**Six-axis robot arm for tending machine tools**

**Who needs it, and why**
- Builders of machining cells, who stand the arm in front of a vertical machining centre and sell the whole cell.
- They want it to arrive ready to work, tooling and hoses included. One visit to the machine must exchange a finished part for a blank.

**What it must do**
- Carry 20 kg at the tool flange and reach 1,813 mm to the wrist centre.
- Work through a door opening 700 mm wide.
- Serve every direction round its base, with no dead sector.
- Turn a quarter circle, fully loaded and outstretched, within 1 s.
- Repeat a position within ±0.05 mm.
- Handle round steel blanks of 46 to 52 mm and 2.5 kg, and not drop them if air or power fails.
- Survive a full-speed overrun of a main axis with only cheap parts to replace.

**Surroundings**
- Coolant, chips and oil mist: IP65.
- Mass at most 300 kg, ready to work.

**Must fit**
- Tools to ISO 9409-1-50-7-M6.
- Floor plates with four M16 on 310 x 364 mm and two 12 mm pins. The pins are 310 mm apart and 47 mm inside one of the 310 mm rows.
- Control cabinet, supplied separately with drives and safety circuit, on 400 V three-phase. All lines plug in at the foot.
- Compressed air at 6 bar.

**Volume and cost**
- 1,000 a year.
- Works cost at most €16,000, without the cabinet.

**The maker**
- A medium-sized robot builder with its own machining, gear cutting, assembly and test bays. Local suppliers offer castings, forgings, weldments, sheet metal, extrusions, mouldings, printing, heat treatment, coating and electronics.

# The design

**What the reach and the door ask**

I start with the stretched arm. I put the shoulder axis 160 mm out from the base axis and 520 mm up, make the link arm 780 mm long and the forearm 860 mm, and set the forearm's axis 150 mm across from the elbow. The reach is then 160 + 780 + √(860² + 150²) = 1,813 mm.

My mass estimates, still to be weighed, are 38 kg for the link arm, 33 kg for the elbow with its motors and 18 kg for forearm and wrist. I place the payload's centre 300 mm beyond the wrist centre. With everything horizontal the shoulder holds 9.81 × (38×0.39 + 33×0.80 + 18×1.33 + 20×1.95) = about 1,020 N m. The elbow holds 9.81 × (18×0.55 + 20×1.17) = about 330 N m. I consider a balancing cylinder at the shoulder and drop it: a reducer rated at 1,600 N m covers the load without one, and also the hose gear on the elbow, which adds less than a tenth.

The wrist decides the layout. Motors beside the wrist would save long shafts, but they weigh 7.8 kg together and put 7.8 × 9.81 × 1.64 = 125 N m on the shoulder, against about 55 N m from behind the elbow. They would also widen what goes through the door. So all three sit behind the elbow and drive through two tubes and a solid shaft, one inside the other. Along the A5 axis the wrist then measures 201 mm with its covers. The price is three pairs of mitre gears and two more belts.

**Six drives**

Lost motion rules out ordinary planetary gearboxes for the main axes: one arcminute at the base moves the wrist 0.5 mm. I buy cycloidal reducers for A1 to A3 and strain wave reducers for the wrist.

| Axis | Needed | Rated / peak |
|---|---|---|
| A1 | acceleration only | 980 / 2,450 N m |
| A2 | 1,020 N m | 1,570 / 3,900 N m |
| A3 | 330 N m | 580 / 1,450 N m |
| A4, A5 | 61 N m | 63 / 137 N m |
| A6 | load off its axis | 25 / 56 N m |

The stretched, loaded arm has about 170 kg m² round A1. The peak torque gives 14 rad/s², so a quarter turn at 200°/s takes 0.45 + 0.24 = 0.7 s; the column, the gearing and the motor's rotor add some 0.1 s.

A4 and A5 are the tight ones: 20 × 9.81 × 0.3 = 59 N m, and the hand's own weight adds about 2. The finished tool with two blanks is about 11 kg centred near 0.37 m, or 40 N m, which leaves the machine-tending job about 20 N m for the hose's pull. A6 holds the full 20 kg up to 127 mm off its axis.

The A1 motor stands beside its axis and drives a hollow reducer through a spur pair. A motor on the axis would be simpler, but then every cable would have to loop round the outside of the column. Through the middle runs a steel tube of 52 mm bore for the cables.

The innermost wrist shaft is 10 mm thick and turns at 630 × 50 / 6 = 5,250 rpm. Unsupported I expect it to whirl near 3,000 rpm. A sealed needle bearing halfway lifts that to an estimated 7,200 rpm.

**Iron below, aluminium above**

Base, column and link arm are ductile iron; elbow housing, forearm, fork and swivel housing are A356. Stress doesn't decide this. The forearm tube is 94 mm outside and 80 mm inside, and sees about 4 MPa from the payload halfway along. In the link arm stiffness counts, and iron gives about 2.4 times that of aluminium in the same section. Beyond the elbow every kilogram costs torque.

The cost aim and 1,000 a year settle the process. Weldments need long fixturing and stress relief, and die-casting tools for parts this size don't pay back. So all seven are sand castings with draft toward the parting and cored rooms, milled on their seats and faces.

Smaller pieces follow the same thinking. Brackets are laser-cut and bent, shafts and sleeves turned, aluminium plates milled, most covers moulded in glass-filled polyamide. The mitre gears have straight milled teeth, case-hardened and then run in, which is cheaper than ground spiral teeth. The load allows it, with about 30 MPa at the tooth root where hardened steel bears over 300; their noise has to be heard on test.

**Running past the end**

"No dead sector" rules out a fixed stop at the base. Two 22 mm pins meeting on a 124 mm radius would already block 20°. I let a pin push a loose slider along a curved slot onto a buffer, which gives 187° either way. The controller uses 185°.

In an overrun the turning arm brings about ½ × 170 × 3.5² = 1,000 J. A polyamide buffer crushes and is renewed. A2 and A3 get polyamide rings on steel sleeves in bored seats. The wrist axes have only the controller's limits, as stops would cost room in the wrist.

**Cables, hoses and the tool**

One cable set rises from a panel on the base. A loose turn on the base's floor takes up the twist of A1. The set then loops past the shoulder, runs inside the link arm, loops past the elbow and reaches the upper motors. Six resolver cables down to the foot would thicken the bundle that has to twist with A1, so one board under the column reads all six and sends the result over a single data pair.

For the exchange in one visit I use two parallel grippers at right angles on one block. Their hoses could wind round A6, but its range of ±350° would wear them fast. A rotary feed-through with its adapter costs 167 mm of length and keeps the twist out. A hose rail on the elbow carries a return spring that takes back the slack.

Each jaw presses with 285 N into 120° vees. At a friction of 0.1 an oily blank resists 66 N along the vee, or 2.7 g. The side gripper's blank feels just that at 200°/s with the arm at full stretch (3.49² × 2.17 = 26 m/s²), so there the controller must turn more slowly. It must also start more gently: the front gripper's blank can feel 14 × 2.31 = 32 m/s² along its vee. The gripper valves keep their position without power. If air fails, a check valve and a 200 N spring keep a weaker grip.

**Putting it together**

The base drive goes under the column and both onto the base; then come the shoulder drive, link arm, elbow, forearm, wrist, rear motors, cables and tool. The finished cable set is drawn in from the base, plug by plug. Every motor is plugged, and oil fillers, drains and zero gauges are reached from outside. The two rear belts are tightened by sliding their motors, the two wrist belts by eccentric rollers. Main motors, covers and the connector panel sit on O-rings, and shafts run in lip seals.

**Against the brief**

- Payload 20 kg, with the hose arm and its hose counted in: not shown. Weight alone leaves only 2 N m to spare, for a centre up to 300 mm from the wrist centre, which is 147 mm ahead of the flange on the A6 axis, and at most 127 mm off that axis. Further out it must be lighter. A drawn-out hose adds the return spring's pull, 52 N at first and about 140 N with the collar 200 mm out. At 0.38 m from the wrist centre that is up to 20 N m and 53 N m, and the second is more than even the machine-tending job leaves. A softer spring or stronger A4 and A5 drives have to be worked out.
- Reach: met, 1,813 mm.
- Door of 700 mm: to be tested. At rest wrist and hose are about 310 mm across, but with the forearm rolled the hose loop swings wider; its sweep has to be worked out, and the roll in the doorway limited to suit.
- No dead sector: met, ±185°.
- Quarter turn in 1 s: about 0.8 s by calculation; to be tested.
- Repeatability: to be tested. Belts and mitre gears in the wrist are the doubtful links; their play at the tool has to be summed first.
- Blanks of 46 to 52 mm: met, but tight. The fingers open to 53 mm, and on 46 mm each jaw has 0.56 mm of stroke left.
- Blanks held: without power the grip stays, but a hard stop may exceed 2.7 g: the swing alone can take all of that, before brakes and weight add to it. So this is missed. Before the gripper is ordered, the pull of brakes, swing and weight together on the blank has to be worked out, and the jaw force chosen so that the grip exceeds it with a margin for the guessed friction. A hard stop with an oily blank is then to be tested. On the spring alone, an oily blank hanging along the vee gets 23 N and weighs 25 N, so this is missed in that attitude unless the check valve keeps the pressure. Before release the spring must go from 200 to 440 N, which gives 440 / 200 × 23 = 51 N, twice the weight, and be tried on an oily blank with the air off. The cylinder has to open against it, which may take a larger, heavier gripper. The model still has the gripper with 285 N per jaw and the 200 N spring.
- Overrun: open. The buffers' crush force and stroke on A1 to A3 must be calculated for the arm's energy, and the spinning drives add to it. Buffers that fall short must grow; then to be tested.
- IP65: to be tested.
- Mass: likely, but not certain. The budget is 257 kg, and the sum of the pieces comes nearer 275 kg, on estimates. The first arm must be weighed, and its iron thinned if it passes 300 kg.
- Tool flange (seven M6 and a pin on 50 mm), floor pattern (310 x 364 mm, pins 47 mm inside), 400 V and 6 bar: met. All lines plug into the base's panel; only the cell's own earth lead is bolted.
- Volume of 1,000 a year: the processes suit it, but machine hours for four arms a working day are still to be planned.
- Works cost: not costed. Sand castings, straight mitre teeth, the single resolver board and the missing balancer serve it, but quotes must be added up against €16,000 before release.

The cable loops at A2 and A3 are about as short as their ranges allow, and the tool hose bends to some 70 mm radius. I treat all three as wear parts. Their bends must still be checked against the makers' limits, and the loops lengthened if too tight.

design.py (build123d, millimetres) builds the pieces and their assembly, and ends with product, the parts list, where each made piece names the folder of its shop programs. Its other words: bodies: what moves as one, the first standing still; joins: how the copies of a body hold; joints: a tree, each at 0 in the pose drawn; stops: copies that meet at the end of a range; couples: gears, screws, belts and cables; followers: pushed along until they touch; order: each copy with the way it comes from, and how far; show: about six seconds of the product at work; stands: false if it is held, hung or bolted down; mounted: what a wall, door or bench holds; pushed: stays until it is moved on; yearly: how many are made in a year; spec: the ratings, loads, sizes and flows of such a product; drives: what moves each axis; tools: tool points with their payload; harnesses: wires and cables with their ends, holds and runs, cut to length. Part 1 of 5:

FILE: design.py
"""Six-axis machine-tending robot, 20 kg at 1,813 mm, with hose package and double gripper."""

import functools
import math
from bisect import bisect
from itertools import accumulate, cycle
from typing import NamedTuple

from build123d import *


X, Y, Z = Vector(1, 0, 0), Vector(0, 1, 0), Vector(0, 0, 1)
UP = (Align.CENTER, Align.CENTER, Align.MIN)
PITCH = {3: 0.5, 4: 0.7, 5: 0.8, 6: 1, 8: 1.25, 10: 1.5, 12: 1.75, 16: 2}  # ISO 261
CLEAR = {3: 3.4, 4: 4.5, 5: 5.5, 6: 6.6, 8: 9, 10: 11, 12: 13.5, 16: 17.5}  # ISO 273
HEAD = {3: 5.5, 4: 7, 5: 8.5, 6: 10, 8: 13, 10: 16, 12: 18, 16: 24}  # ISO 4762
HEX_KEY = {3: 2.5, 4: 3, 5: 4, 6: 5, 8: 6, 10: 8, 12: 10, 16: 14}
LEAD_IN = 0.5
BLEND = 6  # where two cast shapes meet
HEAD_ROOM = 6  # the cut behind a flange for its screw heads
SLIP = 0.04  # off the shaft of a pilot
TIGHT = 0.05  # on the shaft of a press fit
BOND = 0.03  # play for retaining compound
STRIP = 5  # S355: a hand's 200 N at the outrigger's end make 197 MPa


def on(origin, normal, across=None):
    """A face to work on, with its normal pointing out of the metal."""
    return Plane(origin, x_dir=across or (Y if abs(normal.X) > 0.99 else X), z_dir=normal)


def radial(d, angle, z):
    """A face on a cylinder about z, with x along the cylinder."""
    return on((*polar(d / 2, angle), z), Vector(polar(1, angle)), Z)


def polar(radius, angle, centre=(0, 0)):
    return (centre[0] + radius * math.cos(math.radians(angle)), centre[1] + radius * math.sin(math.radians(angle)))


def ring(circle, count, start=0.0, centre=(0, 0)):
    return [polar(circle / 2, start + 360 * k / count, centre) for k in range(count)]


def grid(xs, ys):
    return [(x, y) for x in xs for y in ys]


def waisted(large, small, x, waist, hollow):
    """Circles for a band round one at the origin and one at x, which hollows of this radius draw in to half the waist's width."""
    at = -math.sqrt((large + hollow) ** 2 - (waist + hollow) ** 2)
    return [(0, 0, large), (at - 1, waist + hollow, -hollow), (x, 0, small), (at - 1, -waist - hollow, -hollow)]


def corner_circles(length, width, radius):
    return [(sx * (length / 2 - radius), sy * (width / 2 - radius), radius) for sx, sy in ((1, -1), (1, 1), (-1, 1), (-1, -1))]


class Holes(NamedTuple):
    """A pattern of holes. kind: "plain", "blind", "reamed", "tapped" (blind), "tapped through" or "notch" (countersunk, for a gauge's feeler); sunk: a counterbore's diameter and depth."""

    face: Plane
    points: list
    d: float
    depth: float
    kind: str = "plain"
    sunk: tuple = None
    fine: float = None

    @property
    def pitch(self):
        return self.fine or PITCH.get(self.d, 0)

    @property
    def drill(self):
        return round(self.d - self.pitch + 0.001, 1) if "tapped" in self.kind else self.d

    @property
    def drill_depth(self):
        return self.depth + 3 * self.pitch * (self.kind == "tapped")


class Seat(NamedTuple):
    """A stepped bore: (diameter, depth from the face) for each step, each with a lead-in."""

    face: Plane
    steps: list
    at: tuple = (0, 0)


class PinSlot(NamedTuple):
    """The seat of a dowel that only sets an angle: as wide as the dowel, and 1 longer toward what centres the piece."""

    face: Plane
    at: tuple
    toward: tuple
    d: float
    depth: float

    @property
    def circles(self):
        angle = math.degrees(math.atan2(self.toward[1] - self.at[1], self.toward[0] - self.at[0]))
        return [(*polar(side / 2, angle, self.at), self.d / 2) for side in (-1, 1)]


class Gland(NamedTuple):
    """The groove of an O-ring in a face, round one circle (x, y, radius) or several; it squeezes the cord by a fifth."""

    face: Plane
    circles: list
    cord: float = 2

    @property
    def width(self):
        return math.ceil(1.3 * self.cord)

    @property
    def depth(self):
        return 0.8 * self.cord


class Round(NamedTuple):
    """A turned piece along z. outside, inside: (diameter, up to z) from start on; clips: (shaft, z, side) of circlips; keys: z of keyways."""

    start: float
    outside: list
    inside: list = ()
    clips: list = ()
    keys: list = ()
    edge: float = LEAD_IN


class Strip(NamedTuple):
    """A bent strip: the corners (x, z) of its middle line, and holes (leg, distance from the leg's first corner, y, diameter, tapped)."""

    corners: list
    width: float
    holes: list
    radius: float = 8
    t: float = STRIP


class Belt(NamedTuple):
    """A timing belt round two equal pulleys. roller: the screw of its tension roller, from the second pulley."""

    profile: str
    length: int
    width: float
    teeth: int
    roller: tuple = None

    @property
    def radius(self):
        return self.teeth * BELT_PITCH / (2 * math.pi)

    @property
    def run(self):
        return (self.length - self.teeth * BELT_PITCH) / 2

    @property
    def centres(self):
        return self.run - BELT_SLACK * bool(self.roller)


class Cycloid(NamedTuple):
    lobes: int
    torque: int
    outer: float
    pilot: float
    height: float
    flange: tuple  # from, to
    case_circle: float
    case_screws: int
    case_m: int
    carrier: float
    output_circle: float
    output_m: int
    pin_circle: float
    pin: float
    throw: float
    post_circle: float
    post: float
    crank: float
    bore: float


class Wave(NamedTuple):
    size: int
    ratio: int
    torque: int
    outer: float
    flange: float
    case_circle: float
    case_m: int
    body: float
    depth: float
    rise: float
    output: float
    output_circle: float
    output_screws: int
    hub: float
    bore: float


class Motor(NamedTuple):
    rating: str
    side: float
    length: float
    cap: tuple  # diameter, length
    flange: float
    pilot: float
    circle: float
    m: int
    shaft: float
    shoulder: float
    hub: float  # length of what sits on the shaft; negative: the shaft is hollow
    socket: tuple  # diameters for power and resolver, and how far they stand out
    travel: float = 0  # each way in the slots of its flange


def oil_port(face, depth, sunk):
    """For a screw plug DIN 908 M10 x 1."""
    return Holes(face, [(0, 0)], 10, depth, "tapped through", (18, sunk), 1)


def gauge_seat(face, depth, sunk=0, kind="tapped through"):
    return Holes(face, [(0, 0)], 8, depth, kind, (14, sunk) if sunk else None)


def feeler_way(seat, depth):
    return Holes(seat.face, seat.points, seat.drill, depth)


def notch(face):
    return Holes(face, [(0, 0)], 1.5, 3, "notch")


# Axes
SHOULDER_OUT, SHOULDER_UP, LINK_LENGTH, ELBOW_OFFSET, FOREARM_LENGTH, FLANGE_OUT = 160, 520, 780, 150, 860, 153
LINK_LEAN, FOREARM_DIP, WRIST_ROLL, HAND_DIP = 28, 32, 10, -2

# Standard parts
CIRCLIP = {10: (9.6, 1, 3.3), 14: (13.4, 1, 3.5), 20: (19, 1.2, 4), 24: (22.9, 1.2, 4.4), 30: (28.6, 1.5, 5)}  # DIN 471: groove, thickness, lugs
BORE_CLIP = (32, 33.7, 1.2)  # DIN 472: bore, groove, thickness
KEY_WIDTH, KEY_LENGTH, KEY_SUNK, KEY_SEAT = 3, 10, 1.8, 2.98  # DIN 6885 A 3 x 3 x 10, in a seat of 3 P9
KEYWAY = {10: (3, 1.4), 14: (5, 2.3), 19: (6, 2.8), 20: (3, 1.4), 24: (8, 3.3), 30: (3, 1.4)}  # width and depth in the hub; a full key would cut through the tubes, so their hubs are ordered for the small one
BEARINGS = {"6900": (10, 22, 6), "6002": (15, 32, 9), "6804": (20, 32, 7), "6806": (30, 42, 7), "6816": (80, 100, 10)}
NEEDLES, STEADY = (10, 14, 10), (10, 14, 14)  # HK 1010 and HK 1014-2RS
HOUSING = {name: outer + BOND for name, (_, outer, _) in BEARINGS.items()}  # outer rings are bonded: warm aluminium would let go of the little press that thin rings bear
WRIST_SEALS = {"Cross shaft seal": (10, 18, 4), "Inner shaft seal": (10, 14, 3), "Idler seal": (20, 28, 4), "A5 shaft seal": (22, 32, 7)}
SHORT_GAUGE, LONG_GAUGE, FEELER_GAP, NOTCH = 12, 44, 2, 5  # from a cartridge's seat to its feeler, which the mastering tool pushes up to 5 out, into a notch of the next link
MASTERING = {"A2": -110, "A3": 65}  # the other axes are mastered at 0
BELT_PITCH, BELT_TOOTH, BELT_CORD = 5, 1.2, 0.5
BELT_TEETH = {"T5": (2.6, 1.7), "AT5": (3.6, 2.5)}  # ISO 17396: width at root and tip
BELT_SLACK = 0.2  # off the centre distance where a roller tensions the belt: the shortest belt of a lot goes on by hand
LOCK_WASHER = 0.6  # DIN 6797 A 5.3
WASHER = {5: (5.3, 10, 1), 8: (8.4, 16, 1.6)}  # ISO 7089
SCREW_PLUG = {10: (8, 14, 3), 20: (14, 25, 4)}  # DIN 908: length of the thread, diameter and height of the collar
LIP_PRESS, RIM_PRESS, PLUG_PRESS, O_RING = 0.5, 0.1, 1.5, 2

# Reducers, with flanges to the robot maker's order, and motors
A1_GEAR = Cycloid(31, 980, 280, 230, 74, (6, 66), 256, 16, 10, 188, 156, 12, 216, 10, 2, 152, 22, 92, 68)
A2_GEAR = Cycloid(135, 1600, 230, 190, 80, (26, 46), 212, 16, 8, 148, 120, 12, 172, 2.4, 0.45, 108, 24, 40, 24)
A3_GEAR = Cycloid(125, 600, 184, 150, 64, (22, 38), 168, 12, 8, 116, 95, 10, 136, 2, 0.38, 84, 18, 32, 19)
CARRIER_PILOT, CASE_START, OUTPUT_PLATE, BACK_PLATE, OUTPUT_SCREWS, CRANK_NECK = 4, 6, 26, 14, 12, 14
A4_GEAR = Wave(25, 80, 63, 110, 9, 100, 4, 90, 27, 21, 76, 52, 16, 38, 30)
A5_GEAR = A4_GEAR._replace(hub=24, bore=10)
A6_GEAR = Wave(20, 50, 25, 88, 7, 79, 3, 70, 23, 18, 54, 42, 8, 20, 10)
WAVE_CASE_SCREWS = 12
MAIN_MOTOR = Motor("3.1 kW, 11 N m, 7.5 A", 160, 295, (104, 55), 16, 130, 165, 10, 24, 42, 32, (26, 20, 30))  # IEC 60072 FF165
SHOULDER_MOTOR = MAIN_MOTOR._replace(rating="3.6 kW, 14 N m, 9.5 A", length=315, cap=(90, 55), shoulder=40, hub=34)  # its shoulder stays 2 off the crankshaft
ELBOW_MOTOR = Motor("1.7 kW, 5.5 N m, 3.7 A", 126, 200, (80, 38), 12, 110, 145, 8, 19, 50, 28, (26, 20, 26))
WRIST_MOTOR = Motor("0.8 kW, 1.5 N m, 2.2 A", 70, 210, (68, 40), 8, 60, 82, 5, 14, 18, 34, (20, 20, 20), 1.5)  # 74 N m at A5, after the gearing's losses
FLANGE_MOTOR = Motor("0.45 kW, 0.8 N m, 1.3 A", 70, 168, (68, 40), 8, 60, 82, 5, 10, 2, -20, (20, 20, 20))
MOTOR_PILOT, MOTOR_WALL = 3, 14
TERMINAL_BOX, TERMINAL_BOX_AT, TERMINAL_LID = (122, 118, 32), (-17, -79), 8  # on the A1 motor

# Base
FOOT_WIDTH, FOOT_FRONT, FOOT_BACK, FOOT_HEIGHT, FOOT_CORNER = 370, -185, 245, 34, 35
CONE_FOOT, CONE_TOP, BASE_TOP, BASE_WALL, BASE_DECK = 176, 142, 238, 8, 20
HOUSE_WIDTH, HOUSE_TOP, STEP_WIDTH, STEP_TOP, POST_TOP, BUTTRESS_TOP = 220, 200, 200, 150, 294, 168
WINDOW, WINDOW_Z = (164, 108), 118
A1_FACE = BASE_TOP - CARRIER_PILOT
TUBE_OUTER, TUBE_BORE = 60, 52
PANEL_FACE = on((0, FOOT_BACK, WINDOW_Z), Y)
PANEL, PANEL_T = (204, 148), STRIP
BASE_SEAT = Seat(on((0, 0, BASE_TOP), Z), [(A1_GEAR.carrier, CARRIER_PILOT), (TUBE_OUTER, BASE_DECK + 1)])
BASE_ANCHORS = Holes(on((0, 0, FOOT_HEIGHT + 1), Z), grid((-155, 155), (-152, 212)), CLEAR[16], FOOT_HEIGHT + 1, sunk=(32, 3))
BASE_PINS = Holes(on((0, 0, FOOT_HEIGHT), Z), [(-155, 165), (155, 165)], 12, FOOT_HEIGHT, "reamed")
BASE_RING = Holes(BASE_SEAT.face.offset(-CARRIER_PILOT), ring(A1_GEAR.output_circle, OUTPUT_SCREWS), CLEAR[12], 14)
BASE_SPOTS = Holes(on((0, 0, BASE_TOP - BASE_DECK - 1), -Z), BASE_RING.points, CLEAR[12], 4, sunk=(22, 3))
BASE_GLAND = Gland(BASE_RING.face, [(0, 0, 56)])
SUMP_AT, DRAIN_Z, DRAIN_RIB = (34, 19.5), 216, 16  # the A1 oil leaves between the cable tube and the carrier, and passes between two of its screws
BASE_SUMP = Holes(BASE_RING.face, [SUMP_AT], 8, A1_FACE - DRAIN_Z, "blind")
BASE_DRAIN = oil_port(on((146, SUMP_AT[1], DRAIN_Z), X), 16, 6)._replace(kind="tapped")
BASE_GALLERY = Holes(BASE_DRAIN.face, [(0, 0)], 8.5, BASE_DRAIN.face.origin.X - SUMP_AT[0] + 5, "blind")
# The A1 stop pin runs in a track, and pushes the trailing stop along a deeper slot onto a buffer, at 187 degrees either way
TRACK_R, TRACK_WIDTH, TRACK_DEPTH, SLOT_DEPTH, LEDGE_R, LEDGE_DEPTH = 124, 24, 12, 32, 102, 42
STOP_PIN, STOP_PIN_SEAT = 22, 28
SLIDER_HALF, SLIDER_SWING = 10, 22  # degrees
SLIDER_PLAY, SLIDER_HOLLOW, SLIDER_HEIGHT = 0.2, 16, SLOT_DEPTH + 1.5
CRUSH_HALF, CRUSH_WIDTH = 8.5, TRACK_WIDTH - 0.1
CRUSH_AT = SLIDER_SWING + SLIDER_HALF + math.degrees(CRUSH_WIDTH / 2 / TRACK_R) + CRUSH_HALF
SLOT_ARC = Edge.make_circle(TRACK_R, start_angle=90 - CRUSH_AT - CRUSH_HALF, end_angle=90 + CRUSH_AT + CRUSH_HALF)
CRUSH_HOLES = Holes(on((0, 0, SLOT_DEPTH - TRACK_DEPTH), Z), [polar(TRACK_R, a) for a in (-7, 0, 7)], 8, SLOT_DEPTH - TRACK_DEPTH)
A1_GAUGE_X = -158
BASE_NOTCH = notch(on((A1_GAUGE_X, 0, POST_TOP), Z))
BASE_PANEL_TAPS = Holes(PANEL_FACE, grid((-94, 0, 94), (-66, 66)), 5, 10, "tapped")
PANEL_GLAND = Gland(PANEL_FACE, corner_circles(WINDOW[0] + 9, WINDOW[1] + 9, 16))
BASE_EARTH_TAP = Holes(PANEL_FACE, [(-125, WINDOW_Z - FOOT_HEIGHT / 2)], 8, 16, "tapped")  # for the cell's own earth lead
FLOOR_SUNK, FLOOR_T, FLOOR_CORNER = 7, 2, 12  # a plate closes the base from below, and carries the cable set's turn
FLOOR_TAPS = Holes(on((0, 0, FLOOR_SUNK), -Z), [(side * x, y) for side in (1, -1) for x, y in [(114, -226), (166, -60), (166, 70), (112, 168)][::side]], 4, 8, "tapped")
FLOOR_HOLES = Holes(on((0, 0, FLOOR_T), Z), FLOOR_TAPS.points, CLEAR[4], FLOOR_T)
FLOOR_REBATE, FLOOR_PLATE = [[(x, y, r) for x, y in FLOOR_TAPS.points] for r in (FLOOR_CORNER, FLOOR_CORNER - 1)]

# Column
COLUMN_FOOT = A1_FACE + A1_GEAR.flange[1]
COLUMN_R, COLUMN_PARTING, COLUMN_TOP, CHAMBER_R, CHAMBER_TOP, HUB_TOP, PAD_TOP, PAD_LIP = 148, 340, 360, 113, 346, 368, 395, 377
SPUR_MODULE, PINION_TEETH, CENTRE_TEETH, SPUR_WIDTH, SPUR_BACKLASH = 2, 28, 108, 20, 0.1
A1_MOTOR_Y = -SPUR_MODULE * (PINION_TEETH + CENTRE_TEETH) / 2
SPUR_Z = PAD_TOP - MAIN_MOTOR.shoulder - MAIN_MOTOR.hub
SHOULDER_R, SHOULDER_NEAR, SHOULDER_FAR, A2_MOTOR_Y, A2_FACE = 124, -52, 66, -44, 78
FIN_AT, FIN_TOP, FIN_TILT, FIN_BOSS = (-52, 72), 474, 35, (-116, 54, 376)
SHELF_X, SHELF_Y, SHELF_WIDTH, SHELF_UNDER = (72, 204), -176, 78, 334
SHELF_TOP, RIB_X, RIB_TOP, COLUMN_LUG = 348, (142, 182), 394, -184
# The bowl round the pinion sweeps up from the table into the motor's pad: height, and the circles of its front and rear corner
BOWL_ROWS = [(COLUMN_FOOT, (8, -118, 48), (70, -66, 34)), (321, (12, -139, 50), (82, -66, 34)), (342, (26, -154, 48), (88, -66, 34)), (363, (48, -176, 34), (80, -66, 30)), (384, (66, -202, 15), (66, -64, 15))]
COLUMN_UNDER, COLUMN_PAD = on((0, 0, COLUMN_FOOT), -Z), on((0, A1_MOTOR_Y, PAD_TOP), Z)
COLUMN_A2, COLUMN_A2_PAD = on((SHOULDER_OUT, SHOULDER_FAR + 1, SHOULDER_UP), Y), on((SHOULDER_OUT, A2_MOTOR_Y, SHOULDER_UP), -Y)
A2_SUNK = SHOULDER_FAR + 1 - A2_FACE + A2_GEAR.flange[1]
COLUMN_PILOT = Seat(COLUMN_UNDER, [(A1_GEAR.pilot, 9)])
COLUMN_MOUTH = 63
COLUMN_SEAL = Seat(on((0, 0, CHAMBER_TOP), -Z), [(80, 8), (COLUMN_MOUTH, HUB_TOP - CHAMBER_TOP + 1)])
COLUMN_A1_PILOT = Seat(COLUMN_PAD, [(MAIN_MOTOR.pilot, 4)])
COLUMN_A2_SEAT = Seat(COLUMN_A2, [(A2_GEAR.outer + 2, A2_SUNK), (A2_GEAR.pilot, A2_SUNK + 36)])
COLUMN_A2_PILOT = Seat(COLUMN_A2_PAD.offset(9), [(216, 9), (MAIN_MOTOR.pilot, 9 + MOTOR_WALL)])
COLUMN_RING = Holes(COLUMN_UNDER, [p for p in ring(A1_GEAR.case_circle, A1_GEAR.case_screws) if p[1] < A1_GEAR.case_circle / 2 - 1], 10, 20, "tapped")
COLUMN_A1_TAPS = Holes(COLUMN_PAD, ring(MAIN_MOTOR.circle, 4, 45), 10, 24, "tapped")
COLUMN_A2_RING = Holes(COLUMN_A2.offset(-A2_SUNK), ring(A2_GEAR.case_circle, A2_GEAR.case_screws, 11.25), 8, 18, "tapped")
COLUMN_A2_TAPS = Holes(COLUMN_A2_PAD, ring(MAIN_MOTOR.circle, 4, 45), 10, 17, "tapped")
COLUMN_BOX_TAPS = Holes(on((SHELF_X[1], SHELF_Y, (SHELF_UNDER + SHELF_TOP) / 2), X), [(-22, 0), (0, 0), (22, 0)], 5, 13, "tapped")
COLUMN_CLIP_TAP = Holes(Plane(Pos(*FIN_AT, FIN_TOP) * Rot(0, -FIN_TILT, 0)), [(0, 0)], 5, 10, "tapped")
COLUMN_EAR_TAP = Holes(on((10, 47, COLUMN_PARTING), -X).rotated((0, 1.5, 0)), [(0, -120)], 5, 10, "tapped")
COLUMN_BOSS_TAP = Holes(on(FIN_BOSS, Z), [(0, 0)], 8, 14, "tapped")
COLUMN_GAUGE = gauge_seat(BASE_NOTCH.face.offset(FEELER_GAP + LONG_GAUGE + 3), 14, 3, "tapped")
COLUMN_FILLER = oil_port(on((-92, 10, COLUMN_TOP + 1), Z), 15, 3)
COLUMN_LEVEL = oil_port(on((14, -222, COLUMN_PARTING + 6), -Y), 18, 6)._replace(kind="tapped")  # A1 is filled up to this hole
LEVEL_WAY = Holes(COLUMN_LEVEL.face, [(0, 0)], 8.5, 60)
SHOULDER_FILLER = oil_port(on((SHOULDER_OUT, -9, SHOULDER_UP + SHOULDER_R + 1), Z), 19, 5)
A2_GAUGE_R, LUG_FACE = 138, 77
A2_GAUGE_AT = polar(A2_GAUGE_R, -MASTERING["A2"], (SHOULDER_OUT, SHOULDER_UP))
SHOULDER_GAUGE = gauge_seat(on((A2_GAUGE_AT[0], LUG_FACE, A2_GAUGE_AT[1]), -Y).offset(FEELER_GAP + LONG_GAUGE + 4), 15, 4, "tapped")
COLUMN_FEELERS = [feeler_way(COLUMN_GAUGE, 42), feeler_way(SHOULDER_GAUGE, 32)]
SHOULDER_DRAIN = Holes(COLUMN_A2_PAD, [(0, -98)], 10, 30, "tapped through", fine=1)
COLUMN_GLANDS = [Gland(face, [(0, 0, MAIN_MOTOR.pilot / 2 + 6)]) for face in (COLUMN_PAD, COLUMN_A2_PAD)]
BUFFER_R, BUFFER_ANGLES = 146, (-124, 184)  # from upright: the lug meets them two degrees beyond the ends of A2
COLUMN_STOP_SEATS = [Seat(COLUMN_A2, [(36, 9)], polar(BUFFER_R, a - 90)) for a in BUFFER_ANGLES]
COLUMN_BUFFERS = Holes(COLUMN_A2.offset(-9), [seat.at for seat in COLUMN_STOP_SEATS], 16, 21, "tapped")

# Link arm: x runs from A2 to A3, z along these axes
LINK_PARTING, LINK_WALL, A3_FACE = 160, 6, 110
LINK_ROWS = [(x, -half, half, 112, top, 5, LINK_PARTING) for x, half, top in [(-114, 114, 222), (10, 114, 222), (100, 98, 224), (190, 81, 224), (360, 71, 220), (520, 64, 214), (620, 64, 210), (700, 77, 206), (770, 90, 202), (870, 90, 202)]]
LINK_ENDS = dict(start=(114, "z"), end=(90, "z"))
LINK_HUBS = [(0, A2_GEAR, A2_FACE, 112, 226), (LINK_LENGTH, A3_GEAR, A3_FACE, 90, 208)]  # x, reducer, its face, boss radius, cover face
LINK_WEB, LINK_RIM, LINK_PORTS, LINK_PORT, LINK_PORT_CORE = 18, 16, (200, 595), 42, 37
LINK_PORT_SEATS = [Seat(on((x, 0, LINK_ROWS[0][3] - 1), -Z), [(LINK_PORT, LINK_WALL + 4)]) for x in LINK_PORTS]
LINK_SEATS = [Seat(on((x, 0, face - CARRIER_PILOT), -Z), [(g.carrier, CARRIER_PILOT)]) for x, g, face, _, _ in LINK_HUBS]
LINK_RINGS = [Holes(on((x, 0, face), -Z), ring(g.output_circle, OUTPUT_SCREWS), CLEAR[g.output_m], LINK_WEB) for x, g, face, _, _ in LINK_HUBS]
LINK_MOUTHS = [Seat(on((x, 0, top), Z), [(g.output_circle + 24, 22)]) for x, g, _, _, top in LINK_HUBS]
LINK_SPOTS = [Holes(on((x, 0, face + LINK_WEB + 4), Z), ring(g.output_circle, OUTPUT_SCREWS), CLEAR[g.output_m], 5, sunk=(HEAD[g.output_m] + 2, 4)) for x, g, face, _, _ in LINK_HUBS]
LINK_COVER_TAPS = [Holes(s.face, ring(s.steps[0][0] + 20, 8, 22.5), 4, 8, "tapped") for s in LINK_MOUTHS]
LINK_GLANDS = [Gland(s.face, [(0, 0, s.steps[0][0] / 2 + 4)]) for s in LINK_MOUTHS]
LINK_LUG_TAPS = Holes(on((145, 0, LUG_FACE), -Z), [(0, -16), (0, 16)], 8, 14, "tapped")
LINK_NOTCH = notch(on((A2_GAUGE_R, 0, LUG_FACE), -Z))
LINK_PAD, PAD_ANGLE = on((LINK_LENGTH, 0, 106), -Z), 24
LINK_BUFFER_SEAT = Seat(LINK_PAD, [(24, 8)], polar(120, 180 - PAD_ANGLE))
LINK_BUFFER = Holes(LINK_PAD.offset(-8), [LINK_BUFFER_SEAT.at], 10, 17, "tapped")
A3_GAUGE_R, A3_GAUGE_ANGLE, A3_GAUGE_UP = 133, 270 - MASTERING["A3"], 32
LINK_POST = Holes(LINK_PAD, [polar(A3_GAUGE_R, A3_GAUGE_ANGLE)], 10, 12, "reamed")
LINK_EARTH_TAP = Holes(LINK_SPOTS[0].face, [(38, 0)], 5, 13, "tapped", (20, 1.5))
COVER_T, COVER_DOME, COVER_HOLE = 3, 12, 60

# Elbow housing: x runs along the forearm, y along A3
BARREL_R, BARREL_FAR, A3_MOTOR_Y = 102, 104, -5
PLATE_X, CASE_X, CASE_FLOOR, CASE_WEB, CASE_END, CASE_R, CASE_WALL, CASE_TOP = 35, 49, 92, 100, 180, 47, 10, 273
MOTOR_BELT, REAR_ANGLE = Belt("T5", 355, 10, 36), 55  # the A4 and A5 motors slide upward to tension their belts, by 1.2 on the centres either way
WRIST_MOTORS = [polar(MOTOR_BELT.centres, 180 - REAR_ANGLE), polar(MOTOR_BELT.centres, REAR_ANGLE), (0, 0)]  # y, z from A4: the A4, A5 and A6 motor
JOINT_R, JOINT_PILOT, JOINT_CIRCLE = 68, 96, 121
ELBOW_A3, ELBOW_PAD = on((0, BARREL_FAR, 0), Y), on((0, A3_MOTOR_Y, 0), -Y)
ELBOW_REAR, ELBOW_FRONT = on((CASE_X, 0, ELBOW_OFFSET), -X, -Y), on((CASE_END, 0, ELBOW_OFFSET), X)
A3_SUNK = BARREL_FAR - A3_FACE + A3_GEAR.flange[1]
A4_BEARING_X = 90
ELBOW_A3_SEAT = Seat(ELBOW_A3, [(A3_GEAR.outer + 2, A3_SUNK), (A3_GEAR.pilot, A3_SUNK + 28)])
ELBOW_PILOT = Seat(ELBOW_PAD, [(ELBOW_MOTOR.pilot, MOTOR_WALL)])
ELBOW_GLAND = Gland(ELBOW_PAD, [(0, 0, ELBOW_MOTOR.pilot / 2 + 4)])
ELBOW_BEARING = Seat(ELBOW_REAR.offset(CASE_X - A4_BEARING_X), [(HOUSING["6806"], 7), (38, 14)])
ELBOW_JOINT = Seat(ELBOW_FRONT, [(JOINT_PILOT, 5)])
ELBOW_RING = Holes(ELBOW_A3.offset(-A3_SUNK), ring(A3_GEAR.case_circle, A3_GEAR.case_screws, 15), 8, 18, "tapped")
ELBOW_MOTOR_TAPS = Holes(ELBOW_PAD, ring(ELBOW_MOTOR.circle, 4, 45), 8, 21, "tapped")
PLATE_SCREWS = [(0, -42), *[(s * y, z) for s in (-1, 1) for y, z in (polar(42, 90, WRIST_MOTORS[1]), polar(42, 0, WRIST_MOTORS[1]), polar(42, REAR_ANGLE - 90, polar(MOTOR_BELT.centres / 2, REAR_ANGLE)))]]
ELBOW_PLATE_TAPS = Holes(ELBOW_REAR, PLATE_SCREWS, 4, 13, "tapped")
ELBOW_DOWELS = Holes(ELBOW_REAR, [(0, WRIST_MOTORS[1][1] + 42), polar(42, -60)], 4, 8, "reamed")
ELBOW_JOINT_TAPS = Holes(ELBOW_FRONT, ring(JOINT_CIRCLE, 10), 6, 16, "tapped")
ELBOW_RAIL_TAPS = Holes(on((72, 0, CASE_TOP), Z), [(0, -15), (0, 15)], 5, 15, "tapped through")
ELBOW_CLIP_TAP = Holes(on((115, -92, 160), -Y), [(0, 0)], 5, 12, "tapped")
ELBOW_PLUGS = oil_port(on((-BARREL_R - 1, 34, 0), -X, -Y), 17, 5)
NOTCH_RIB, NOTCH_RIB_REACH = 18, 125
ELBOW_NOTCH = notch(on((0, LINK_PAD.origin.Z - A3_GAUGE_UP, FEELER_GAP - NOTCH_RIB_REACH), -Z))
STOP_ANGLE, STOP_REACH, STOP_HALF = 18.5 - PAD_ANGLE, 122, 29  # a lug meets the buffer within two degrees beyond each end of A3

# Forearm: x as in the elbow housing, on the axis of A4
A4_FACE = 645
FOREARM_END, FOREARM_FLANGE, FOREARM_NECK, COLLAR_R = A4_FACE - 1, 196, 54.5, 62
FOREARM_LINE = [(54, 198), (52, 250), (48, 330), (47, 420), (47, 575)]  # radius, x
FOREARM_ROOM = [(44, 165), (45, 250), (40, 340), (40, 575), (42, 595), (42, 626), (53, 626), (53, 655)]
FOREARM_BOSSES, BOSS_TOP = (290, 383, 515), 57
FOREARM_FRONT = on((FOREARM_END, 0, 0), X)
A4_SUNK = FOREARM_END - A4_FACE + A4_GEAR.rise
FOREARM_SEAT = Seat(FOREARM_FRONT, [(A4_GEAR.outer + 2, A4_SUNK), (A4_GEAR.body, A4_SUNK + A4_GEAR.depth + 1)])
FOREARM_RING = Holes(FOREARM_FRONT.offset(-A4_SUNK), ring(A4_GEAR.case_circle, WAVE_CASE_SCREWS), 4, 9, "tapped")
FOREARM_JOINT = Holes(on((CASE_END, 0, 0), -X, -Y), ring(JOINT_CIRCLE, 10), CLEAR[6], FOREARM_FLANGE - CASE_END)
FOREARM_TAPS = Holes(on((0, 0, BOSS_TOP), Z), [(x + dx, 0) for x in FOREARM_BOSSES for dx in (-10, 10)], 5, 8.5, "tapped")
A4_GAUGE_X, GAUGE_TAB = 651, (624, 658.5)  # the tab reaches over the wrist adapter
FOREARM_MOUTH = Seat(on((GAUGE_TAB[1], 0, 0), X), [(2 * COLLAR_R + 5, GAUGE_TAB[1] - FOREARM_END)])
FOREARM_GAUGE = gauge_seat(on((A4_GAUGE_X, COLLAR_R + FEELER_GAP + SHORT_GAUGE + 2, 0), Y), 14, 2)

# Wrist: the origin is where A4, A5 and A6 meet
A5_BELT, A6_BELT = Belt("AT5", 450, 8, 26, (-80, 10)), Belt("T5", 350, 8, 24, (-63, -8))
ROLLER, ROLLER_THROW, CROSS_TURN = "6002", 4, 45  # a roller's eccentric takes up 1.4 of its belt's length
A5_APEX, A6_APEX = -A5_BELT.centres, -A6_BELT.centres
MITRE_MODULE, MITRE_TEETH, MITRE_MOUNT, MITRE_LENGTH, MITRE_OUTER, MITRE_BOSS, MITRE_LAND = 2, 20, 28, 13, 42, 2, 1.8
MITRE_ADDENDUM, MITRE_DEDENDUM, MITRE_BACKLASH = 1.7, 2.3, 0.16
ADAPTER_X = A4_FACE - FOREARM_LENGTH
FORK_REAR, FORK_FLANGE, FORK_SEAT, FORK_FLAT, FORK_PILOT, FORK_CIRCLE, FORK_BORE = -203, -178, -182, 42, 70, 108, 58
FORK_GAP, FORK_FAR, FORK_NEAR, FORK_BARREL, FORK_THROAT = 42, 53, -78, 71, -65
FORK_ROWS = [(-192, -41, 41, -40, 40, 2, 0), (-170, -40, 41, -39.5, 39.5, 2, 0), (-135, -37, 42, -36, 36, 2.2, 0), (-112, -41, 44, -36, 36, 2.4, 0), (-88, -52, 46, -37, 37, 2.7, 0), (-55, -65, 47, -43, 43, 3, 0), (-5, -68, 48, -54, 54, 3, 0)]
CHEEK_R = (62, 42)  # round A5 and round the rear cross shaft
CHEEK = waisted(*CHEEK_R, A5_APEX, 37, 190)
A5_FACE, A6_FACE = -38, 126
SWIVEL_R, SWIVEL_HALF, NOSE_R, NOSE_RIM, NOSE_FLARE, SLEEVE_X = 55, 40, 40, 46, 96, 78
NOSE_END = A6_FACE - A6_GEAR.rise
INNER_PULLEY, OUTER_PULLEY = 56, 73
WRIST_PULLEY, REAR_PULLEY, A5_PULLEY_X = 12.5, 16, 69
GEAR_PLATE_SPIGOT, GEAR_PLATE_R = 22.5, 30
FORK_BACK, FORK_SIDE, FORK_DRUM = on((FORK_REAR, 0, 0), -X, -Y), on((0, FORK_FAR, 0), Y), on((0, FORK_NEAR, 0), -Y)
A5_SUNK = A5_FACE - A5_GEAR.rise + A5_GEAR.flange - FORK_NEAR
A6_BEARING_X = A6_APEX + MITRE_MOUNT
FORK_SCREWS = [polar(FORK_CIRCLE / 2, side + a) for side in (90, 270) for a in (-30, -10, 10, 30)]
FORK_PILOT_SEAT = Seat(FORK_BACK, [(FORK_PILOT, 5)])
FORK_NOSE_SEAT = Seat(on((A6_BEARING_X - 2, 0, 0), -X, -Y), [(HOUSING["6900"], 8), (18, 11.5)])
FORK_BEARING = Seat(FORK_SIDE, [(HOUSING["6816"], FORK_FAR - FORK_GAP + 1)])
FORK_A5_SEAT = Seat(FORK_DRUM, [(A5_GEAR.outer + 2, A5_SUNK), (A5_GEAR.body, -FORK_NEAR - FORK_GAP + 1)])
FORK_JOINT = Holes(FORK_BACK, FORK_SCREWS, CLEAR[5], FORK_SEAT - FORK_REAR)
FORK_A5_RING = Holes(FORK_DRUM.offset(-A5_SUNK), ring(A5_GEAR.case_circle, WAVE_CASE_SCREWS), 4, 8, "tapped through")
FORK_CAP_TAPS = Holes(FORK_DRUM, ring(128, 8, 22.5), 4, 9, "tapped")
FORK_PLATE_TAPS = Holes(FORK_SIDE, grid((A5_APEX, A6_APEX), (-26.5, 26.5)), 3, 8, "tapped")
FORK_COVER_TAPS = Holes(FORK_SIDE, [*[polar(CHEEK_R[0] - 4.5, a) for a in (-110, -36, 36, 110)], *[polar(CHEEK_R[1] - 4, a, (A5_APEX, 0)) for a in (90, 150, 210, 270)]], 3, 6, "tapped")
FORK_CAP_GLAND, FORK_COVER_GLAND = Gland(FORK_DRUM, [(0, 0, 59)], 1.5), Gland(FORK_SIDE, waisted(53, 33, A5_APEX, 33, 250), 1.5)
FORK_ROLLER_TAPS = [Holes(FORK_SIDE, [A5_BELT.roller], 4, 10, "tapped"), Holes(FORK_SIDE, [A6_BELT.roller], 4, FORK_FAR - FORK_GAP, "tapped through")]
# The fork's neck and the swivel housing are sealed, and each is a third full of gear oil CLP HC 150: 0.1 and 0.2 litres. Each has a filler and a drain
FORK_PLUGS = [oil_port(on(((A5_APEX + A6_APEX) / 2, 0, 39 * side), Z * side), 11, 2) for side in (1, -1)]
SWIVEL_PLUGS = [oil_port(on((0, 0, (SWIVEL_R + 1) * side), Z * side), 12, 3) for side in (1, -1)]
A5_GAUGE_R, A6_GAUGE_X, A6_GAUGE_WAY = 74, 128, Vector(polar(1, 180 / WAVE_CASE_SCREWS))
FORK_GAUGE, SWIVEL_NOTCH = gauge_seat(on((A5_GAUGE_R, FORK_FAR, 0), Y), FORK_FAR - FORK_GAP), notch(on((A5_GAUGE_R, NOSE_R - 0.5, 0), Y))
SEAT_RELIEF = (22.6, 1)  # where the reamer ends
SWIVEL_FAR, SWIVEL_NEAR, SWIVEL_NOSE = on((0, SWIVEL_HALF, 0), Y), on((0, -SWIVEL_HALF, 0), -Y), on((NOSE_END, 0, 0), X)
SWIVEL_BORE = Seat(SWIVEL_FAR, [(60, 70)])
SWIVEL_PILOT = Seat(SWIVEL_NEAR, [(A5_GEAR.output, SWIVEL_HALF + A5_FACE), (18, 13)])
SWIVEL_A6_SEAT = Seat(SWIVEL_NOSE, [(A6_GEAR.body, NOSE_END - SLEEVE_X)])
SWIVEL_RING = Holes(on((0, A5_FACE, 0), -Y), ring(A5_GEAR.output_circle, A5_GEAR.output_screws, 22.5), CLEAR[4], 8)
SWIVEL_TRUNNION_TAPS = Holes(SWIVEL_FAR, ring(69, 6), 4, 12, "tapped through")
SWIVEL_A6_RING = Holes(SWIVEL_NOSE, ring(A6_GEAR.case_circle, WAVE_CASE_SCREWS), 3, 6, "tapped")
BELT_COVER_DEPTH, BELT_COVER_WALL, BELT_TRAY = 39, 2.5, waisted(48, 33.5, A5_APEX, 33.5, 600)

# Turned pieces
MITRE_TOE = MITRE_MOUNT - MITRE_LENGTH
CABLE_TUBE = Round(A1_FACE - 13, [(TUBE_OUTER - SLIP, A1_FACE), (65, A1_FACE + 5), (TUBE_OUTER, HUB_TOP - 10)], [(TUBE_BORE, HUB_TOP - 10)], edge=1)
A1_STOP_PIN = Round(-TRACK_DEPTH - 1, [(STOP_PIN - SLIP, STOP_PIN_SEAT)])
STOP_PIN_TAP, STOP_PIN_GRIP = Holes(on((0, 0, STOP_PIN_SEAT), Z), [(0, 0)], 8, 14, "tapped"), 23
A2_STOP, A3_STOP = Round(-48, [(42, -45), (36 - SLIP, 0)], [(25, -32), (17, 0)]), Round(-30, [(28, -28), (24 - SLIP, 0)], [(17, -20), (11, 0)])
A2_BUFFER, A3_BUFFER = [Round(stop.outside[0][1], [(d, end)], [(stop.outside[1][0] - 2 * SLIP, end)]) for stop, d, end in ((A2_STOP, 56, -19), (A3_STOP, 36, -8.5))]
GAUGE_POST = Round(-10, [(LINK_POST.d - SLIP, 0), (16, A3_GAUGE_UP + 9)])
POST_GAUGE = gauge_seat(on((8, 0, A3_GAUGE_UP), X), 16, 4)
ROLLER_Z = 5.5
ECCENTRIC = Round(0, [(18, ROLLER_Z), (BEARINGS[ROLLER][0] - BOND, ROLLER_Z + BEARINGS[ROLLER][2])], edge=0.3)
ECCENTRIC_HOLES = [Holes(on((0, 0, ECCENTRIC.outside[1][1]), Z), [(x, 0)], d, ECCENTRIC.outside[1][1]) for x, d in ((-ROLLER_THROW, CLEAR[4]), (ROLLER_THROW, 3))]  # for the screw, and for the pin that turns it
ROLLER_POST = Round(0, [(10, OUTER_PULLEY - INNER_PULLEY)], edge=0.3)
ROLLER_POST_HOLE = Holes(on((0, 0, 0), -Z), [(0, 0)], CLEAR[4], OUTER_PULLEY - INNER_PULLEY)
CENTRE_GEAR = Round(0, [(SPUR_MODULE * (CENTRE_TEETH + 2), SPUR_WIDTH)], [(A1_GEAR.crank, 2), (A1_GEAR.bore, 10), (190, SPUR_WIDTH)])
CENTRE_GEAR_HOLES = Holes(on((0, 0, 10), Z), ring(80, 6), CLEAR[5], 8)
PINION = Round(0, [(SPUR_MODULE * (PINION_TEETH + 2), SPUR_WIDTH + 1), (42, MAIN_MOTOR.hub)], [(MAIN_MOTOR.shaft, MAIN_MOTOR.hub)])
A4_INPUT_X = A4_FACE - A4_GEAR.rise - A4_GEAR.depth
A4_SHAFT = Round(A4_BEARING_X - REAR_PULLEY - 4, [(30, A4_BEARING_X + 7), (32, A4_INPUT_X - 3), (30, A4_INPUT_X + 20)], [(24, A4_INPUT_X + 20)], [(30, A4_BEARING_X - REAR_PULLEY, -1)], [A4_BEARING_X - 8, A4_INPUT_X + 10], 0.3)
A5_MITRE_X = FOREARM_LENGTH + A5_APEX - MITRE_MOUNT
A5_SHAFT = Round(41, [(20, A5_PULLEY_X), (22, A5_MITRE_X - 7), (20, A5_MITRE_X + 16)], [(NEEDLES[1], A5_MITRE_X + 16)], [(20, A5_PULLEY_X - REAR_PULLEY, -1), (20, A5_MITRE_X + MITRE_LENGTH, 1)], [A5_PULLEY_X - 8, A5_MITRE_X + 6.5], 0.3)
STEADY_X = (PLATE_X + A5_MITRE_X) / 2  # a sealed needle bearing halves the A6 shaft's span: alone it would whirl at 3,000 rpm, with the tube it does at 7,200
STEADY_FEED = Holes(on((11, 0, STEADY_X + STEADY[2] / 2), X), [(0, 0)], 2, 5)  # for its retaining compound
A6_MITRE_X = FOREARM_LENGTH + A6_BEARING_X
A6_SHAFT = Round(PLATE_X - 15.5, [(10, A6_MITRE_X + 8.5)], (), [(10, A6_MITRE_X - MITRE_LENGTH, -1), (10, A6_MITRE_X + 6, 1)], [PLATE_X - 7, A6_MITRE_X - 6.5], 0.3)


def cross_shaft(d, pulley, inside=()):
    return Round(MITRE_TOE - 2.7, [(d, pulley + WRIST_PULLEY + 2.5)], inside, [(d, MITRE_TOE, -1), (d, pulley + WRIST_PULLEY, 1)], [MITRE_MOUNT - 6.5, pulley + 6], 0.3)


A5_CROSS_SHAFT, A6_CROSS_SHAFT = cross_shaft(10, OUTER_PULLEY), cross_shaft(10, INNER_PULLEY)
A6_IDLER = cross_shaft(20, INNER_PULLEY, [(12, INNER_PULLEY + 1), (NEEDLES[1], INNER_PULLEY + 15)])
SEAL_GRIND = 0.1  # off the diameter: the lip seals' tracks are hardened and plunge-ground, within h11 of DIN 3760
A5_SEAL_TRACK = (WRIST_SEALS["A5 shaft seal"][0] - SEAL_GRIND, A5_MITRE_X - 19, A5_SHAFT.outside[1][1])  # diameter, from, to
IDLER_SEAL_TRACK = (WRIST_SEALS["Idler seal"][0] - SEAL_GRIND, INNER_PULLEY - 16, INNER_PULLEY - 8)
PULLEY_SPACER = Round(INNER_PULLEY, [(13.5, OUTER_PULLEY)], [(10.2, OUTER_PULLEY)], edge=0.3)
A5_INPUT_Y = A5_FACE - A5_GEAR.rise - A5_GEAR.depth - 1
A5_AXLE = Round(A5_INPUT_Y - 2.5, [(10, OUTER_PULLEY + WRIST_PULLEY + 2.5)], (), [(10, A5_INPUT_Y, -1), (10, A5_FACE - 1, 1), (10, OUTER_PULLEY, -1), (10, OUTER_PULLEY + WRIST_PULLEY, 1)], [A5_INPUT_Y + 9, OUTER_PULLEY + 6], 0.3)
A6_INPUT = Round(MITRE_TOE - 2.7, [(10, 104)], (), [(10, MITRE_TOE, -1), (10, SLEEVE_X, 1)], [MITRE_MOUNT - 6.5, 95], 0.3)
INPUT_SLEEVE = Round(MITRE_MOUNT, [(32, SLEEVE_X), (A6_GEAR.body + TIGHT, NOSE_END - A6_GEAR.depth - 0.2)], [(HOUSING["6900"], MITRE_MOUNT + 6), (18, SLEEVE_X - 6), (HOUSING["6900"], NOSE_END - A6_GEAR.depth - 0.2)])
TRUNNION = Round(MITRE_MOUNT, [(60 - SLIP, SWIVEL_HALF), (83, FORK_FAR - 10), (BEARINGS["6816"][0] - BOND, INNER_PULLEY)], [(HOUSING["6804"], MITRE_MOUNT + 7), (28, INNER_PULLEY - 7), (HOUSING["6804"], INNER_PULLEY)])
TRUNNION_HOLES = Holes(on((0, 0, INNER_PULLEY), Z), SWIVEL_TRUNNION_TAPS.points, CLEAR[4], INNER_PULLEY - SWIVEL_HALF, sunk=(7.5, 5))
WRIST_ADAPTER = Round(ADAPTER_X - 3, [(84, ADAPTER_X + 1), (2 * COLLAR_R, FORK_REAR), (FORK_PILOT - SLIP, FORK_REAR + 4), (42, A5_APEX - MITRE_MOUNT + 1.5)], [(A4_GEAR.output, ADAPTER_X), (HOUSING["6804"], A5_APEX - MITRE_MOUNT), (28, A5_APEX - MITRE_MOUNT + 1.5)])
ADAPTER_GROOVE_X = A5_APEX - MITRE_MOUNT - BEARINGS["6804"][2]
ADAPTER_HOLES = Holes(on((0, 0, FORK_REAR + 4), Z), ring(A4_GEAR.output_circle, A4_GEAR.output_screws, 22.5), CLEAR[4], 16, sunk=(7.5, 4))
ADAPTER_TAPS = Holes(on((0, 0, FORK_REAR), Z), FORK_SCREWS, 5, 11, "tapped through")
ADAPTER_NOTCH = notch(on((COLLAR_R, 0, A4_GAUGE_X - FOREARM_LENGTH), X))
CAP_R, CAP_RIM, CAP_DOME, CAP_FACE_R, CAP_TOP, CAP_ROOM = 70, 7, 30, 47, 31, (94, 22)
CAP_LINE = [(CAP_R - LEAD_IN, 0), (CAP_R, LEAD_IN), (CAP_R, CAP_RIM), (CAP_FACE_R + 2, CAP_TOP - 2), (CAP_FACE_R, CAP_TOP)]  # the dome joins the third and the fourth point
CAP_RECESSES = [(76, 1.5), (48, 2.5), (20, 3.5)]  # diameter, depth
CAP_FOOT, CAP_POCKET = 5, 10  # the screws' heads lie in pockets that open outward, so that coolant runs off
CAP_HOLES = Holes(on((0, 0, CAP_FOOT), Z), FORK_CAP_TAPS.points, CLEAR[4], CAP_FOOT)
CAP_POCKETS = [(screw, polar(CAP_R + CAP_POCKET, math.degrees(math.atan2(screw[1], screw[0])))) for screw in CAP_HOLES.points]
NOSE_RING_END = A6_GAUGE_X + 8
NOSE_RING = Round(NOSE_END + 0.3, [(2 * NOSE_RIM + 1, NOSE_RING_END)], [(A6_GEAR.outer + 0.2, NOSE_END + A6_GEAR.flange), (A6_GEAR.body + 1, A6_FACE - 3), (64, NOSE_RING_END)])
NOSE_RING_HOLES = Holes(on((0, 0, NOSE_RING_END), Z), SWIVEL_A6_RING.points, CLEAR[3], 21, sunk=(6, 13))
NOSE_CIRCLE, NOSE_TURN = 81, 45
NOSE_TAPS = Holes(NOSE_RING_HOLES.face, ring(NOSE_CIRCLE, 4, NOSE_TURN), 5, 9, "tapped")
NOSE_GAUGE, FLANGE_NOTCH = gauge_seat(on(A6_GAUGE_WAY * (NOSE_RIM + 1) + Z * A6_GAUGE_X, A6_GAUGE_WAY, Z), 16, 1.5), notch(on(A6_GAUGE_WAY * 31.5 + Z * A6_GAUGE_X, A6_GAUGE_WAY, Z))
TOOL_FLANGE = Round(A6_FACE - 3, [(63 - SLIP, FLANGE_OUT)], [(A6_GEAR.output, A6_FACE), (28, A6_FACE + 2)])  # ISO 9409-1-50-7-M6; its back is relieved over the wave generator's hub
FLANGE_FACE = on((0, 0, FLANGE_OUT), Z)
FLANGE_BORE = Seat(FLANGE_FACE, [(31.5, 6)])  # H7, and blind: the flange closes the wrist against coolant
FLANGE_HOLES = Holes(FLANGE_FACE, ring(A6_GEAR.output_circle, A6_GEAR.output_screws, 22.5), CLEAR[4], FLANGE_OUT - A6_FACE, sunk=(7.5, 15))
FLANGE_TAPS = Holes(FLANGE_FACE, ring(50, 8, 90)[1:], 6, 11, "tapped")
FLANGE_PIN = Holes(FLANGE_FACE, ring(50, 8, 90)[:1], 6, 7, "reamed")

FEED_X, TOOL_PILOT, TOOL_BORE, TOOL_CIRCLE = 240, 36, 24, 76
GRIPPER_ADAPTER = Round(FLANGE_OUT - 5, [(31.5 - SLIP, FLANGE_OUT), (68, FEED_X - 16), (88, FEED_X), (TOOL_PILOT - SLIP, FEED_X + 3)], [(TOOL_BORE, FEED_X + 3)])
GRIPPER_ADAPTER_HOLES = Holes(on((0, 0, FEED_X), Z), FLANGE_TAPS.points, CLEAR[6], FEED_X - FLANGE_OUT, sunk=(11, 36))
GRIPPER_ADAPTER_TAPS = Holes(on((0, 0, FEED_X), Z), ring(TOOL_CIRCLE, 4), 6, 16, "tapped through")
GRIPPER_ADAPTER_SLOT = PinSlot(on((0, 0, FLANGE_OUT), -Z), (0, -25), (0, 0), 6, 7)

# Rotary feed-through: its rotor turns with the tool, and its stator stays with the hose, so that A6 winds nothing up
FEED_LENGTH, FEED_HUB, FEED_RIM, FEED_OUTER, FEED_RING, TOOL_GRIP = 80, 92, 118, 126, (8, 58), 18
HOSE_ARM_ANGLE, TORQUE_ROD_Z, FEED_FLAT = -43, 28, 62
FEED_HOLES = Holes(on((0, 0, FEED_LENGTH), Z), GRIPPER_ADAPTER_TAPS.points, CLEAR[6], FEED_LENGTH, sunk=(11, FEED_LENGTH - TOOL_GRIP))
FEED_TAPS = Holes(FEED_HOLES.face, ring(TOOL_CIRCLE, 4, 45), 6, 14)
FEED_ANCHOR = Holes(radial(2 * FEED_FLAT, HOSE_ARM_ANGLE, TORQUE_ROD_Z), [(0, 0)], 6, 12)
FEED_INLETS = [Holes(radial(FEED_OUTER, (185, 220)[k % 2], 17 + 8 * k), [(0, 0)], 8, 6) for k in range(5)]
FEED_OUTLETS = [Holes(radial(FEED_RIM, angle, 69), [(0, 0)], 5, 5) for angle in (190, 120, 300, 60, 215)]
FEED_INPUTS, FEED_OUTPUTS = [radial(FEED_OUTER + 16, 5, z) for z in (24, 42)], [radial(FEED_RIM + 16, angle, 69) for angle in (165, 90)]

# Double gripper: the block's z is the axis of A6
BLOCK_X, BLOCK_LENGTH, BLOCK_SIDE, BLOCK_CORNER, SIDE_GRIPPER_Z = FEED_X + FEED_LENGTH, 70, 84, 12, 40
GRIPPER, JAW, JAW_AT, JAW_STROKE, FINGER = (80, 56, 64), (26, 20, 18), 25, 8, (32, 20, 55)
GRIPPER_FACES = [on((0, 0, BLOCK_LENGTH), Z, Y), on((BLOCK_SIDE / 2, 0, SIDE_GRIPPER_Z), X, Y)]
BLOCK_PILOT = Seat(on((0, 0, 0), -Z), [(TOOL_PILOT, 45)])
BLOCK_HOLES = Holes(on((0, 0, BLOCK_LENGTH), Z), FEED_TAPS.points, CLEAR[6], BLOCK_LENGTH, sunk=(11, BLOCK_LENGTH - TOOL_GRIP))
BLOCK_TAPS = [Holes(face, grid((-12, 12), (-20, 20)), 5, 12, "tapped") for face in GRIPPER_FACES]
NOZZLE_TAP = Holes(radial(BLOCK_SIDE, 270, SIDE_GRIPPER_Z), [(0, 0)], 8, 12, "tapped")
FINGER_FOOT, FINGER_BLADE, FINGER_ROOT = 8, 14.5, 5
VEE_Z, VEE_DEPTH, VEE_ANGLE, JAW_FORCE = 40, 7.5, 120, 285  # for blanks of 46 to 52 across and 2.5 kg: oily, they stay put along the vee up to 2.7 g
FINGER_HOLES = Holes(on((0, 0, FINGER_FOOT), Z), [(-8, -5), (-8, 5)], CLEAR[4], FINGER_FOOT)

# Hose package and brackets
RAIL_TOP, HOSE, HOLDER_UP, HOLDER_OUT, HOLDER_FEET, HOLDER_FOOT = 338, 50, 42, 20, 9, 5
RAIL_WIDTH, RAIL_HEIGHT, RAIL_WALL, RAIL_CORNER = 60, 40, 4, 8  # EN 10219
RAIL_X, GUIDE_X, OUTRIGGER_X, STAY_X = (-157, 350), (-145, 318), 200, 338
RAIL_Z, RAIL_UNDER = RAIL_TOP - RAIL_HEIGHT / 2, RAIL_TOP - RAIL_HEIGHT
RAIL_FACE = on((0, 0, RAIL_TOP), Z)
RAIL_GUIDE_TAPS = Holes(RAIL_FACE, grid(GUIDE_X, (-HOLDER_FEET, HOLDER_FEET)), 5, RAIL_WALL, "tapped through")
RAIL_POST_HOLES, RAIL_STAY_HOLES = [Holes(RAIL_FACE, [(x, y) for _, y in ELBOW_RAIL_TAPS.points], CLEAR[5], RAIL_HEIGHT) for x in (ELBOW_RAIL_TAPS.face.origin.X, STAY_X)]
RAIL_CROSS_HOLES = Holes(on((OUTRIGGER_X, RAIL_WIDTH / 2, RAIL_Z), Y), [(-10, 0), (10, 0)], CLEAR[8], RAIL_WIDTH)
RAIL_POST = Round(0, [(16, RAIL_UNDER - CASE_TOP)], [(7, RAIL_UNDER - CASE_TOP)])
STAY_TOP, STAY_FOOT, STAY_WEB = RAIL_UNDER - STRIP / 2, ELBOW_OFFSET + BOSS_TOP + STRIP / 2, 440
RAIL_STAY = Strip([(STAY_X - 12, STAY_TOP), (STAY_WEB - 25, STAY_TOP), (STAY_WEB, STAY_TOP - 25), (STAY_WEB, STAY_FOOT), (FOREARM_BOSSES[1] - 20, STAY_FOOT)], 50,
                  [*[(0, 12, y, 5, True) for _, y in RAIL_STAY_HOLES.points], *[(3, STAY_WEB - x, 0, 6, False) for x, _ in FOREARM_TAPS.points[2:4]]])
HOLDER_HALF, HOLDER_R, COLLAR_LENGTH, COLLAR_LINER, COLLAR_NOSE = 13, 36, 90, 53, (58, 5)
CONDUIT, CONDUIT_RIB, SHELL_SCREWS, SHELL_GRIP = 38.5, 35, 30, 8  # two shells close on the conduit's crests, and a rib lies in a corrugation
HOLDER_HOLES = Holes(on((0, 0, HOLDER_FOOT), Z), [(0, -HOLDER_FEET), (0, HOLDER_FEET)], CLEAR[5], HOLDER_FOOT)
SPRING_WIRE, SPRING_COIL, SPRING_TURNS, SPRING_FREE, SPRING_SEAT = 3.5, 62, 14, 420, 8
SPRING_FITTED = GUIDE_X[1] - GUIDE_X[0] - 2 * (HOLDER_OUT + HOLDER_HALF) - COLLAR_LENGTH
PROTECTOR, PROTECTOR_LENGTH = 66, 48
PROTECTORS = [((587, 82, 97), (0.54, 0.21, -0.81)), ((761, 132, -44), (0.95, 0.2, -0.24)), ((938, 158, -17), (0.86, 0.08, 0.5))]  # place and way of each on the hanging loop
# The outrigger's x runs out from the rail's flank, and its y upward
OUTRIGGER_TOP, OUTRIGGER_HALF, OUTRIGGER_WEB, OUTRIGGER_STOCK, OUTRIGGER_YAW, OUTRIGGER_TILT = 140, 20, 10, 3, 78, 25
OUTRIGGER = [(-OUTRIGGER_STOCK, -20), (28, -20), (90, 92), (234, 96), (234, OUTRIGGER_TOP + 10), (186, OUTRIGGER_TOP + 10), (58, 138), (-OUTRIGGER_STOCK, 30)]
OUTRIGGER_POCKET = [(33, 8), (85, 100), (176, 103), (176, 125), (60, 125), (17, 48)]
OUTRIGGER_FOOT_TAPS = Holes(on((0, 0, 0), -X, Z), RAIL_CROSS_HOLES.points, 8, 17, "tapped")
OUTRIGGER_CLAMP_TAPS = Holes(on((209, *polar(9, OUTRIGGER_TILT + 90, (OUTRIGGER_TOP, 0))), Vector(0, *polar(1, OUTRIGGER_TILT))), ring(2 * HOLDER_FEET, 2, OUTRIGGER_YAW + 90), 5, 13, "tapped")
HOSE_ARM_OUT, HOSE_ARM_EYE, HOSE_ARM_BORE, HOSE_ARM_ROD, HOSE_ARM_HOLDER = 179.5, 98, 65, 18, 34
HOSE_ARM_Z = NOSE_RING_END + STRIP / 2
HOSE_ARM_KNEE = FEED_X + TORQUE_ROD_Z - HOSE_ARM_Z - HOSE_ARM_ROD
HOSE_ARM = Strip([(0, 0), (68, 0), (HOSE_ARM_OUT, HOSE_ARM_KNEE), (HOSE_ARM_OUT, HOSE_ARM_KNEE + HOSE_ARM_HOLDER + 12)], 56,
                 [(0, 0, 0, HOSE_ARM_BORE, False), *[(0, *p, CLEAR[5], False) for p in ring(NOSE_CIRCLE, 4, NOSE_TURN - HOSE_ARM_ANGLE)], (2, HOSE_ARM_ROD, 0, CLEAR[6], False), *[(2, *p, 5, True) for p in ring(2 * HOLDER_FEET, 2, 90, (HOSE_ARM_HOLDER, 0))]])
TORQUE_ROD = Round(FEED_FLAT, [(16, HOSE_ARM_OUT - STRIP / 2)], [(7, HOSE_ARM_OUT - STRIP / 2)])
MANIFOLD, VALVE, COIL, VALVE_XS, REGULATOR_X, VALVE_AT, VALVE_DROP = (112, 84, 18), (22, 36, 32), (21, 24, 28), (-8, 16, 40), -38, 56, 88
VALVE_HOLES = Holes(on((0, 0, MANIFOLD[2]), Z), [(-30, -34), (-30, 34)], CLEAR[4], MANIFOLD[2], sunk=(7.5, 3))
VALVE_BRACKET = Strip([(0, RAIL_HEIGHT / 2), (0, -VALVE_DROP), (VALVE_AT + MANIFOLD[1] / 2, -VALVE_DROP)], 84,
                      [*[(0, RAIL_HEIGHT / 2, x, CLEAR[8], False) for x, _ in RAIL_CROSS_HOLES.points], *[(1, VALVE_AT + y, x, 4, True) for x, y in VALVE_HOLES.points]])
CONDUIT_BRACKET = Strip([polar(62, 211, (-30, 0)), (-30, 0), (16, 0)], 60, [(0, 12, -6, 5, True), *[(1, 30, y, CLEAR[5], False) for y in (-10, 10)]])
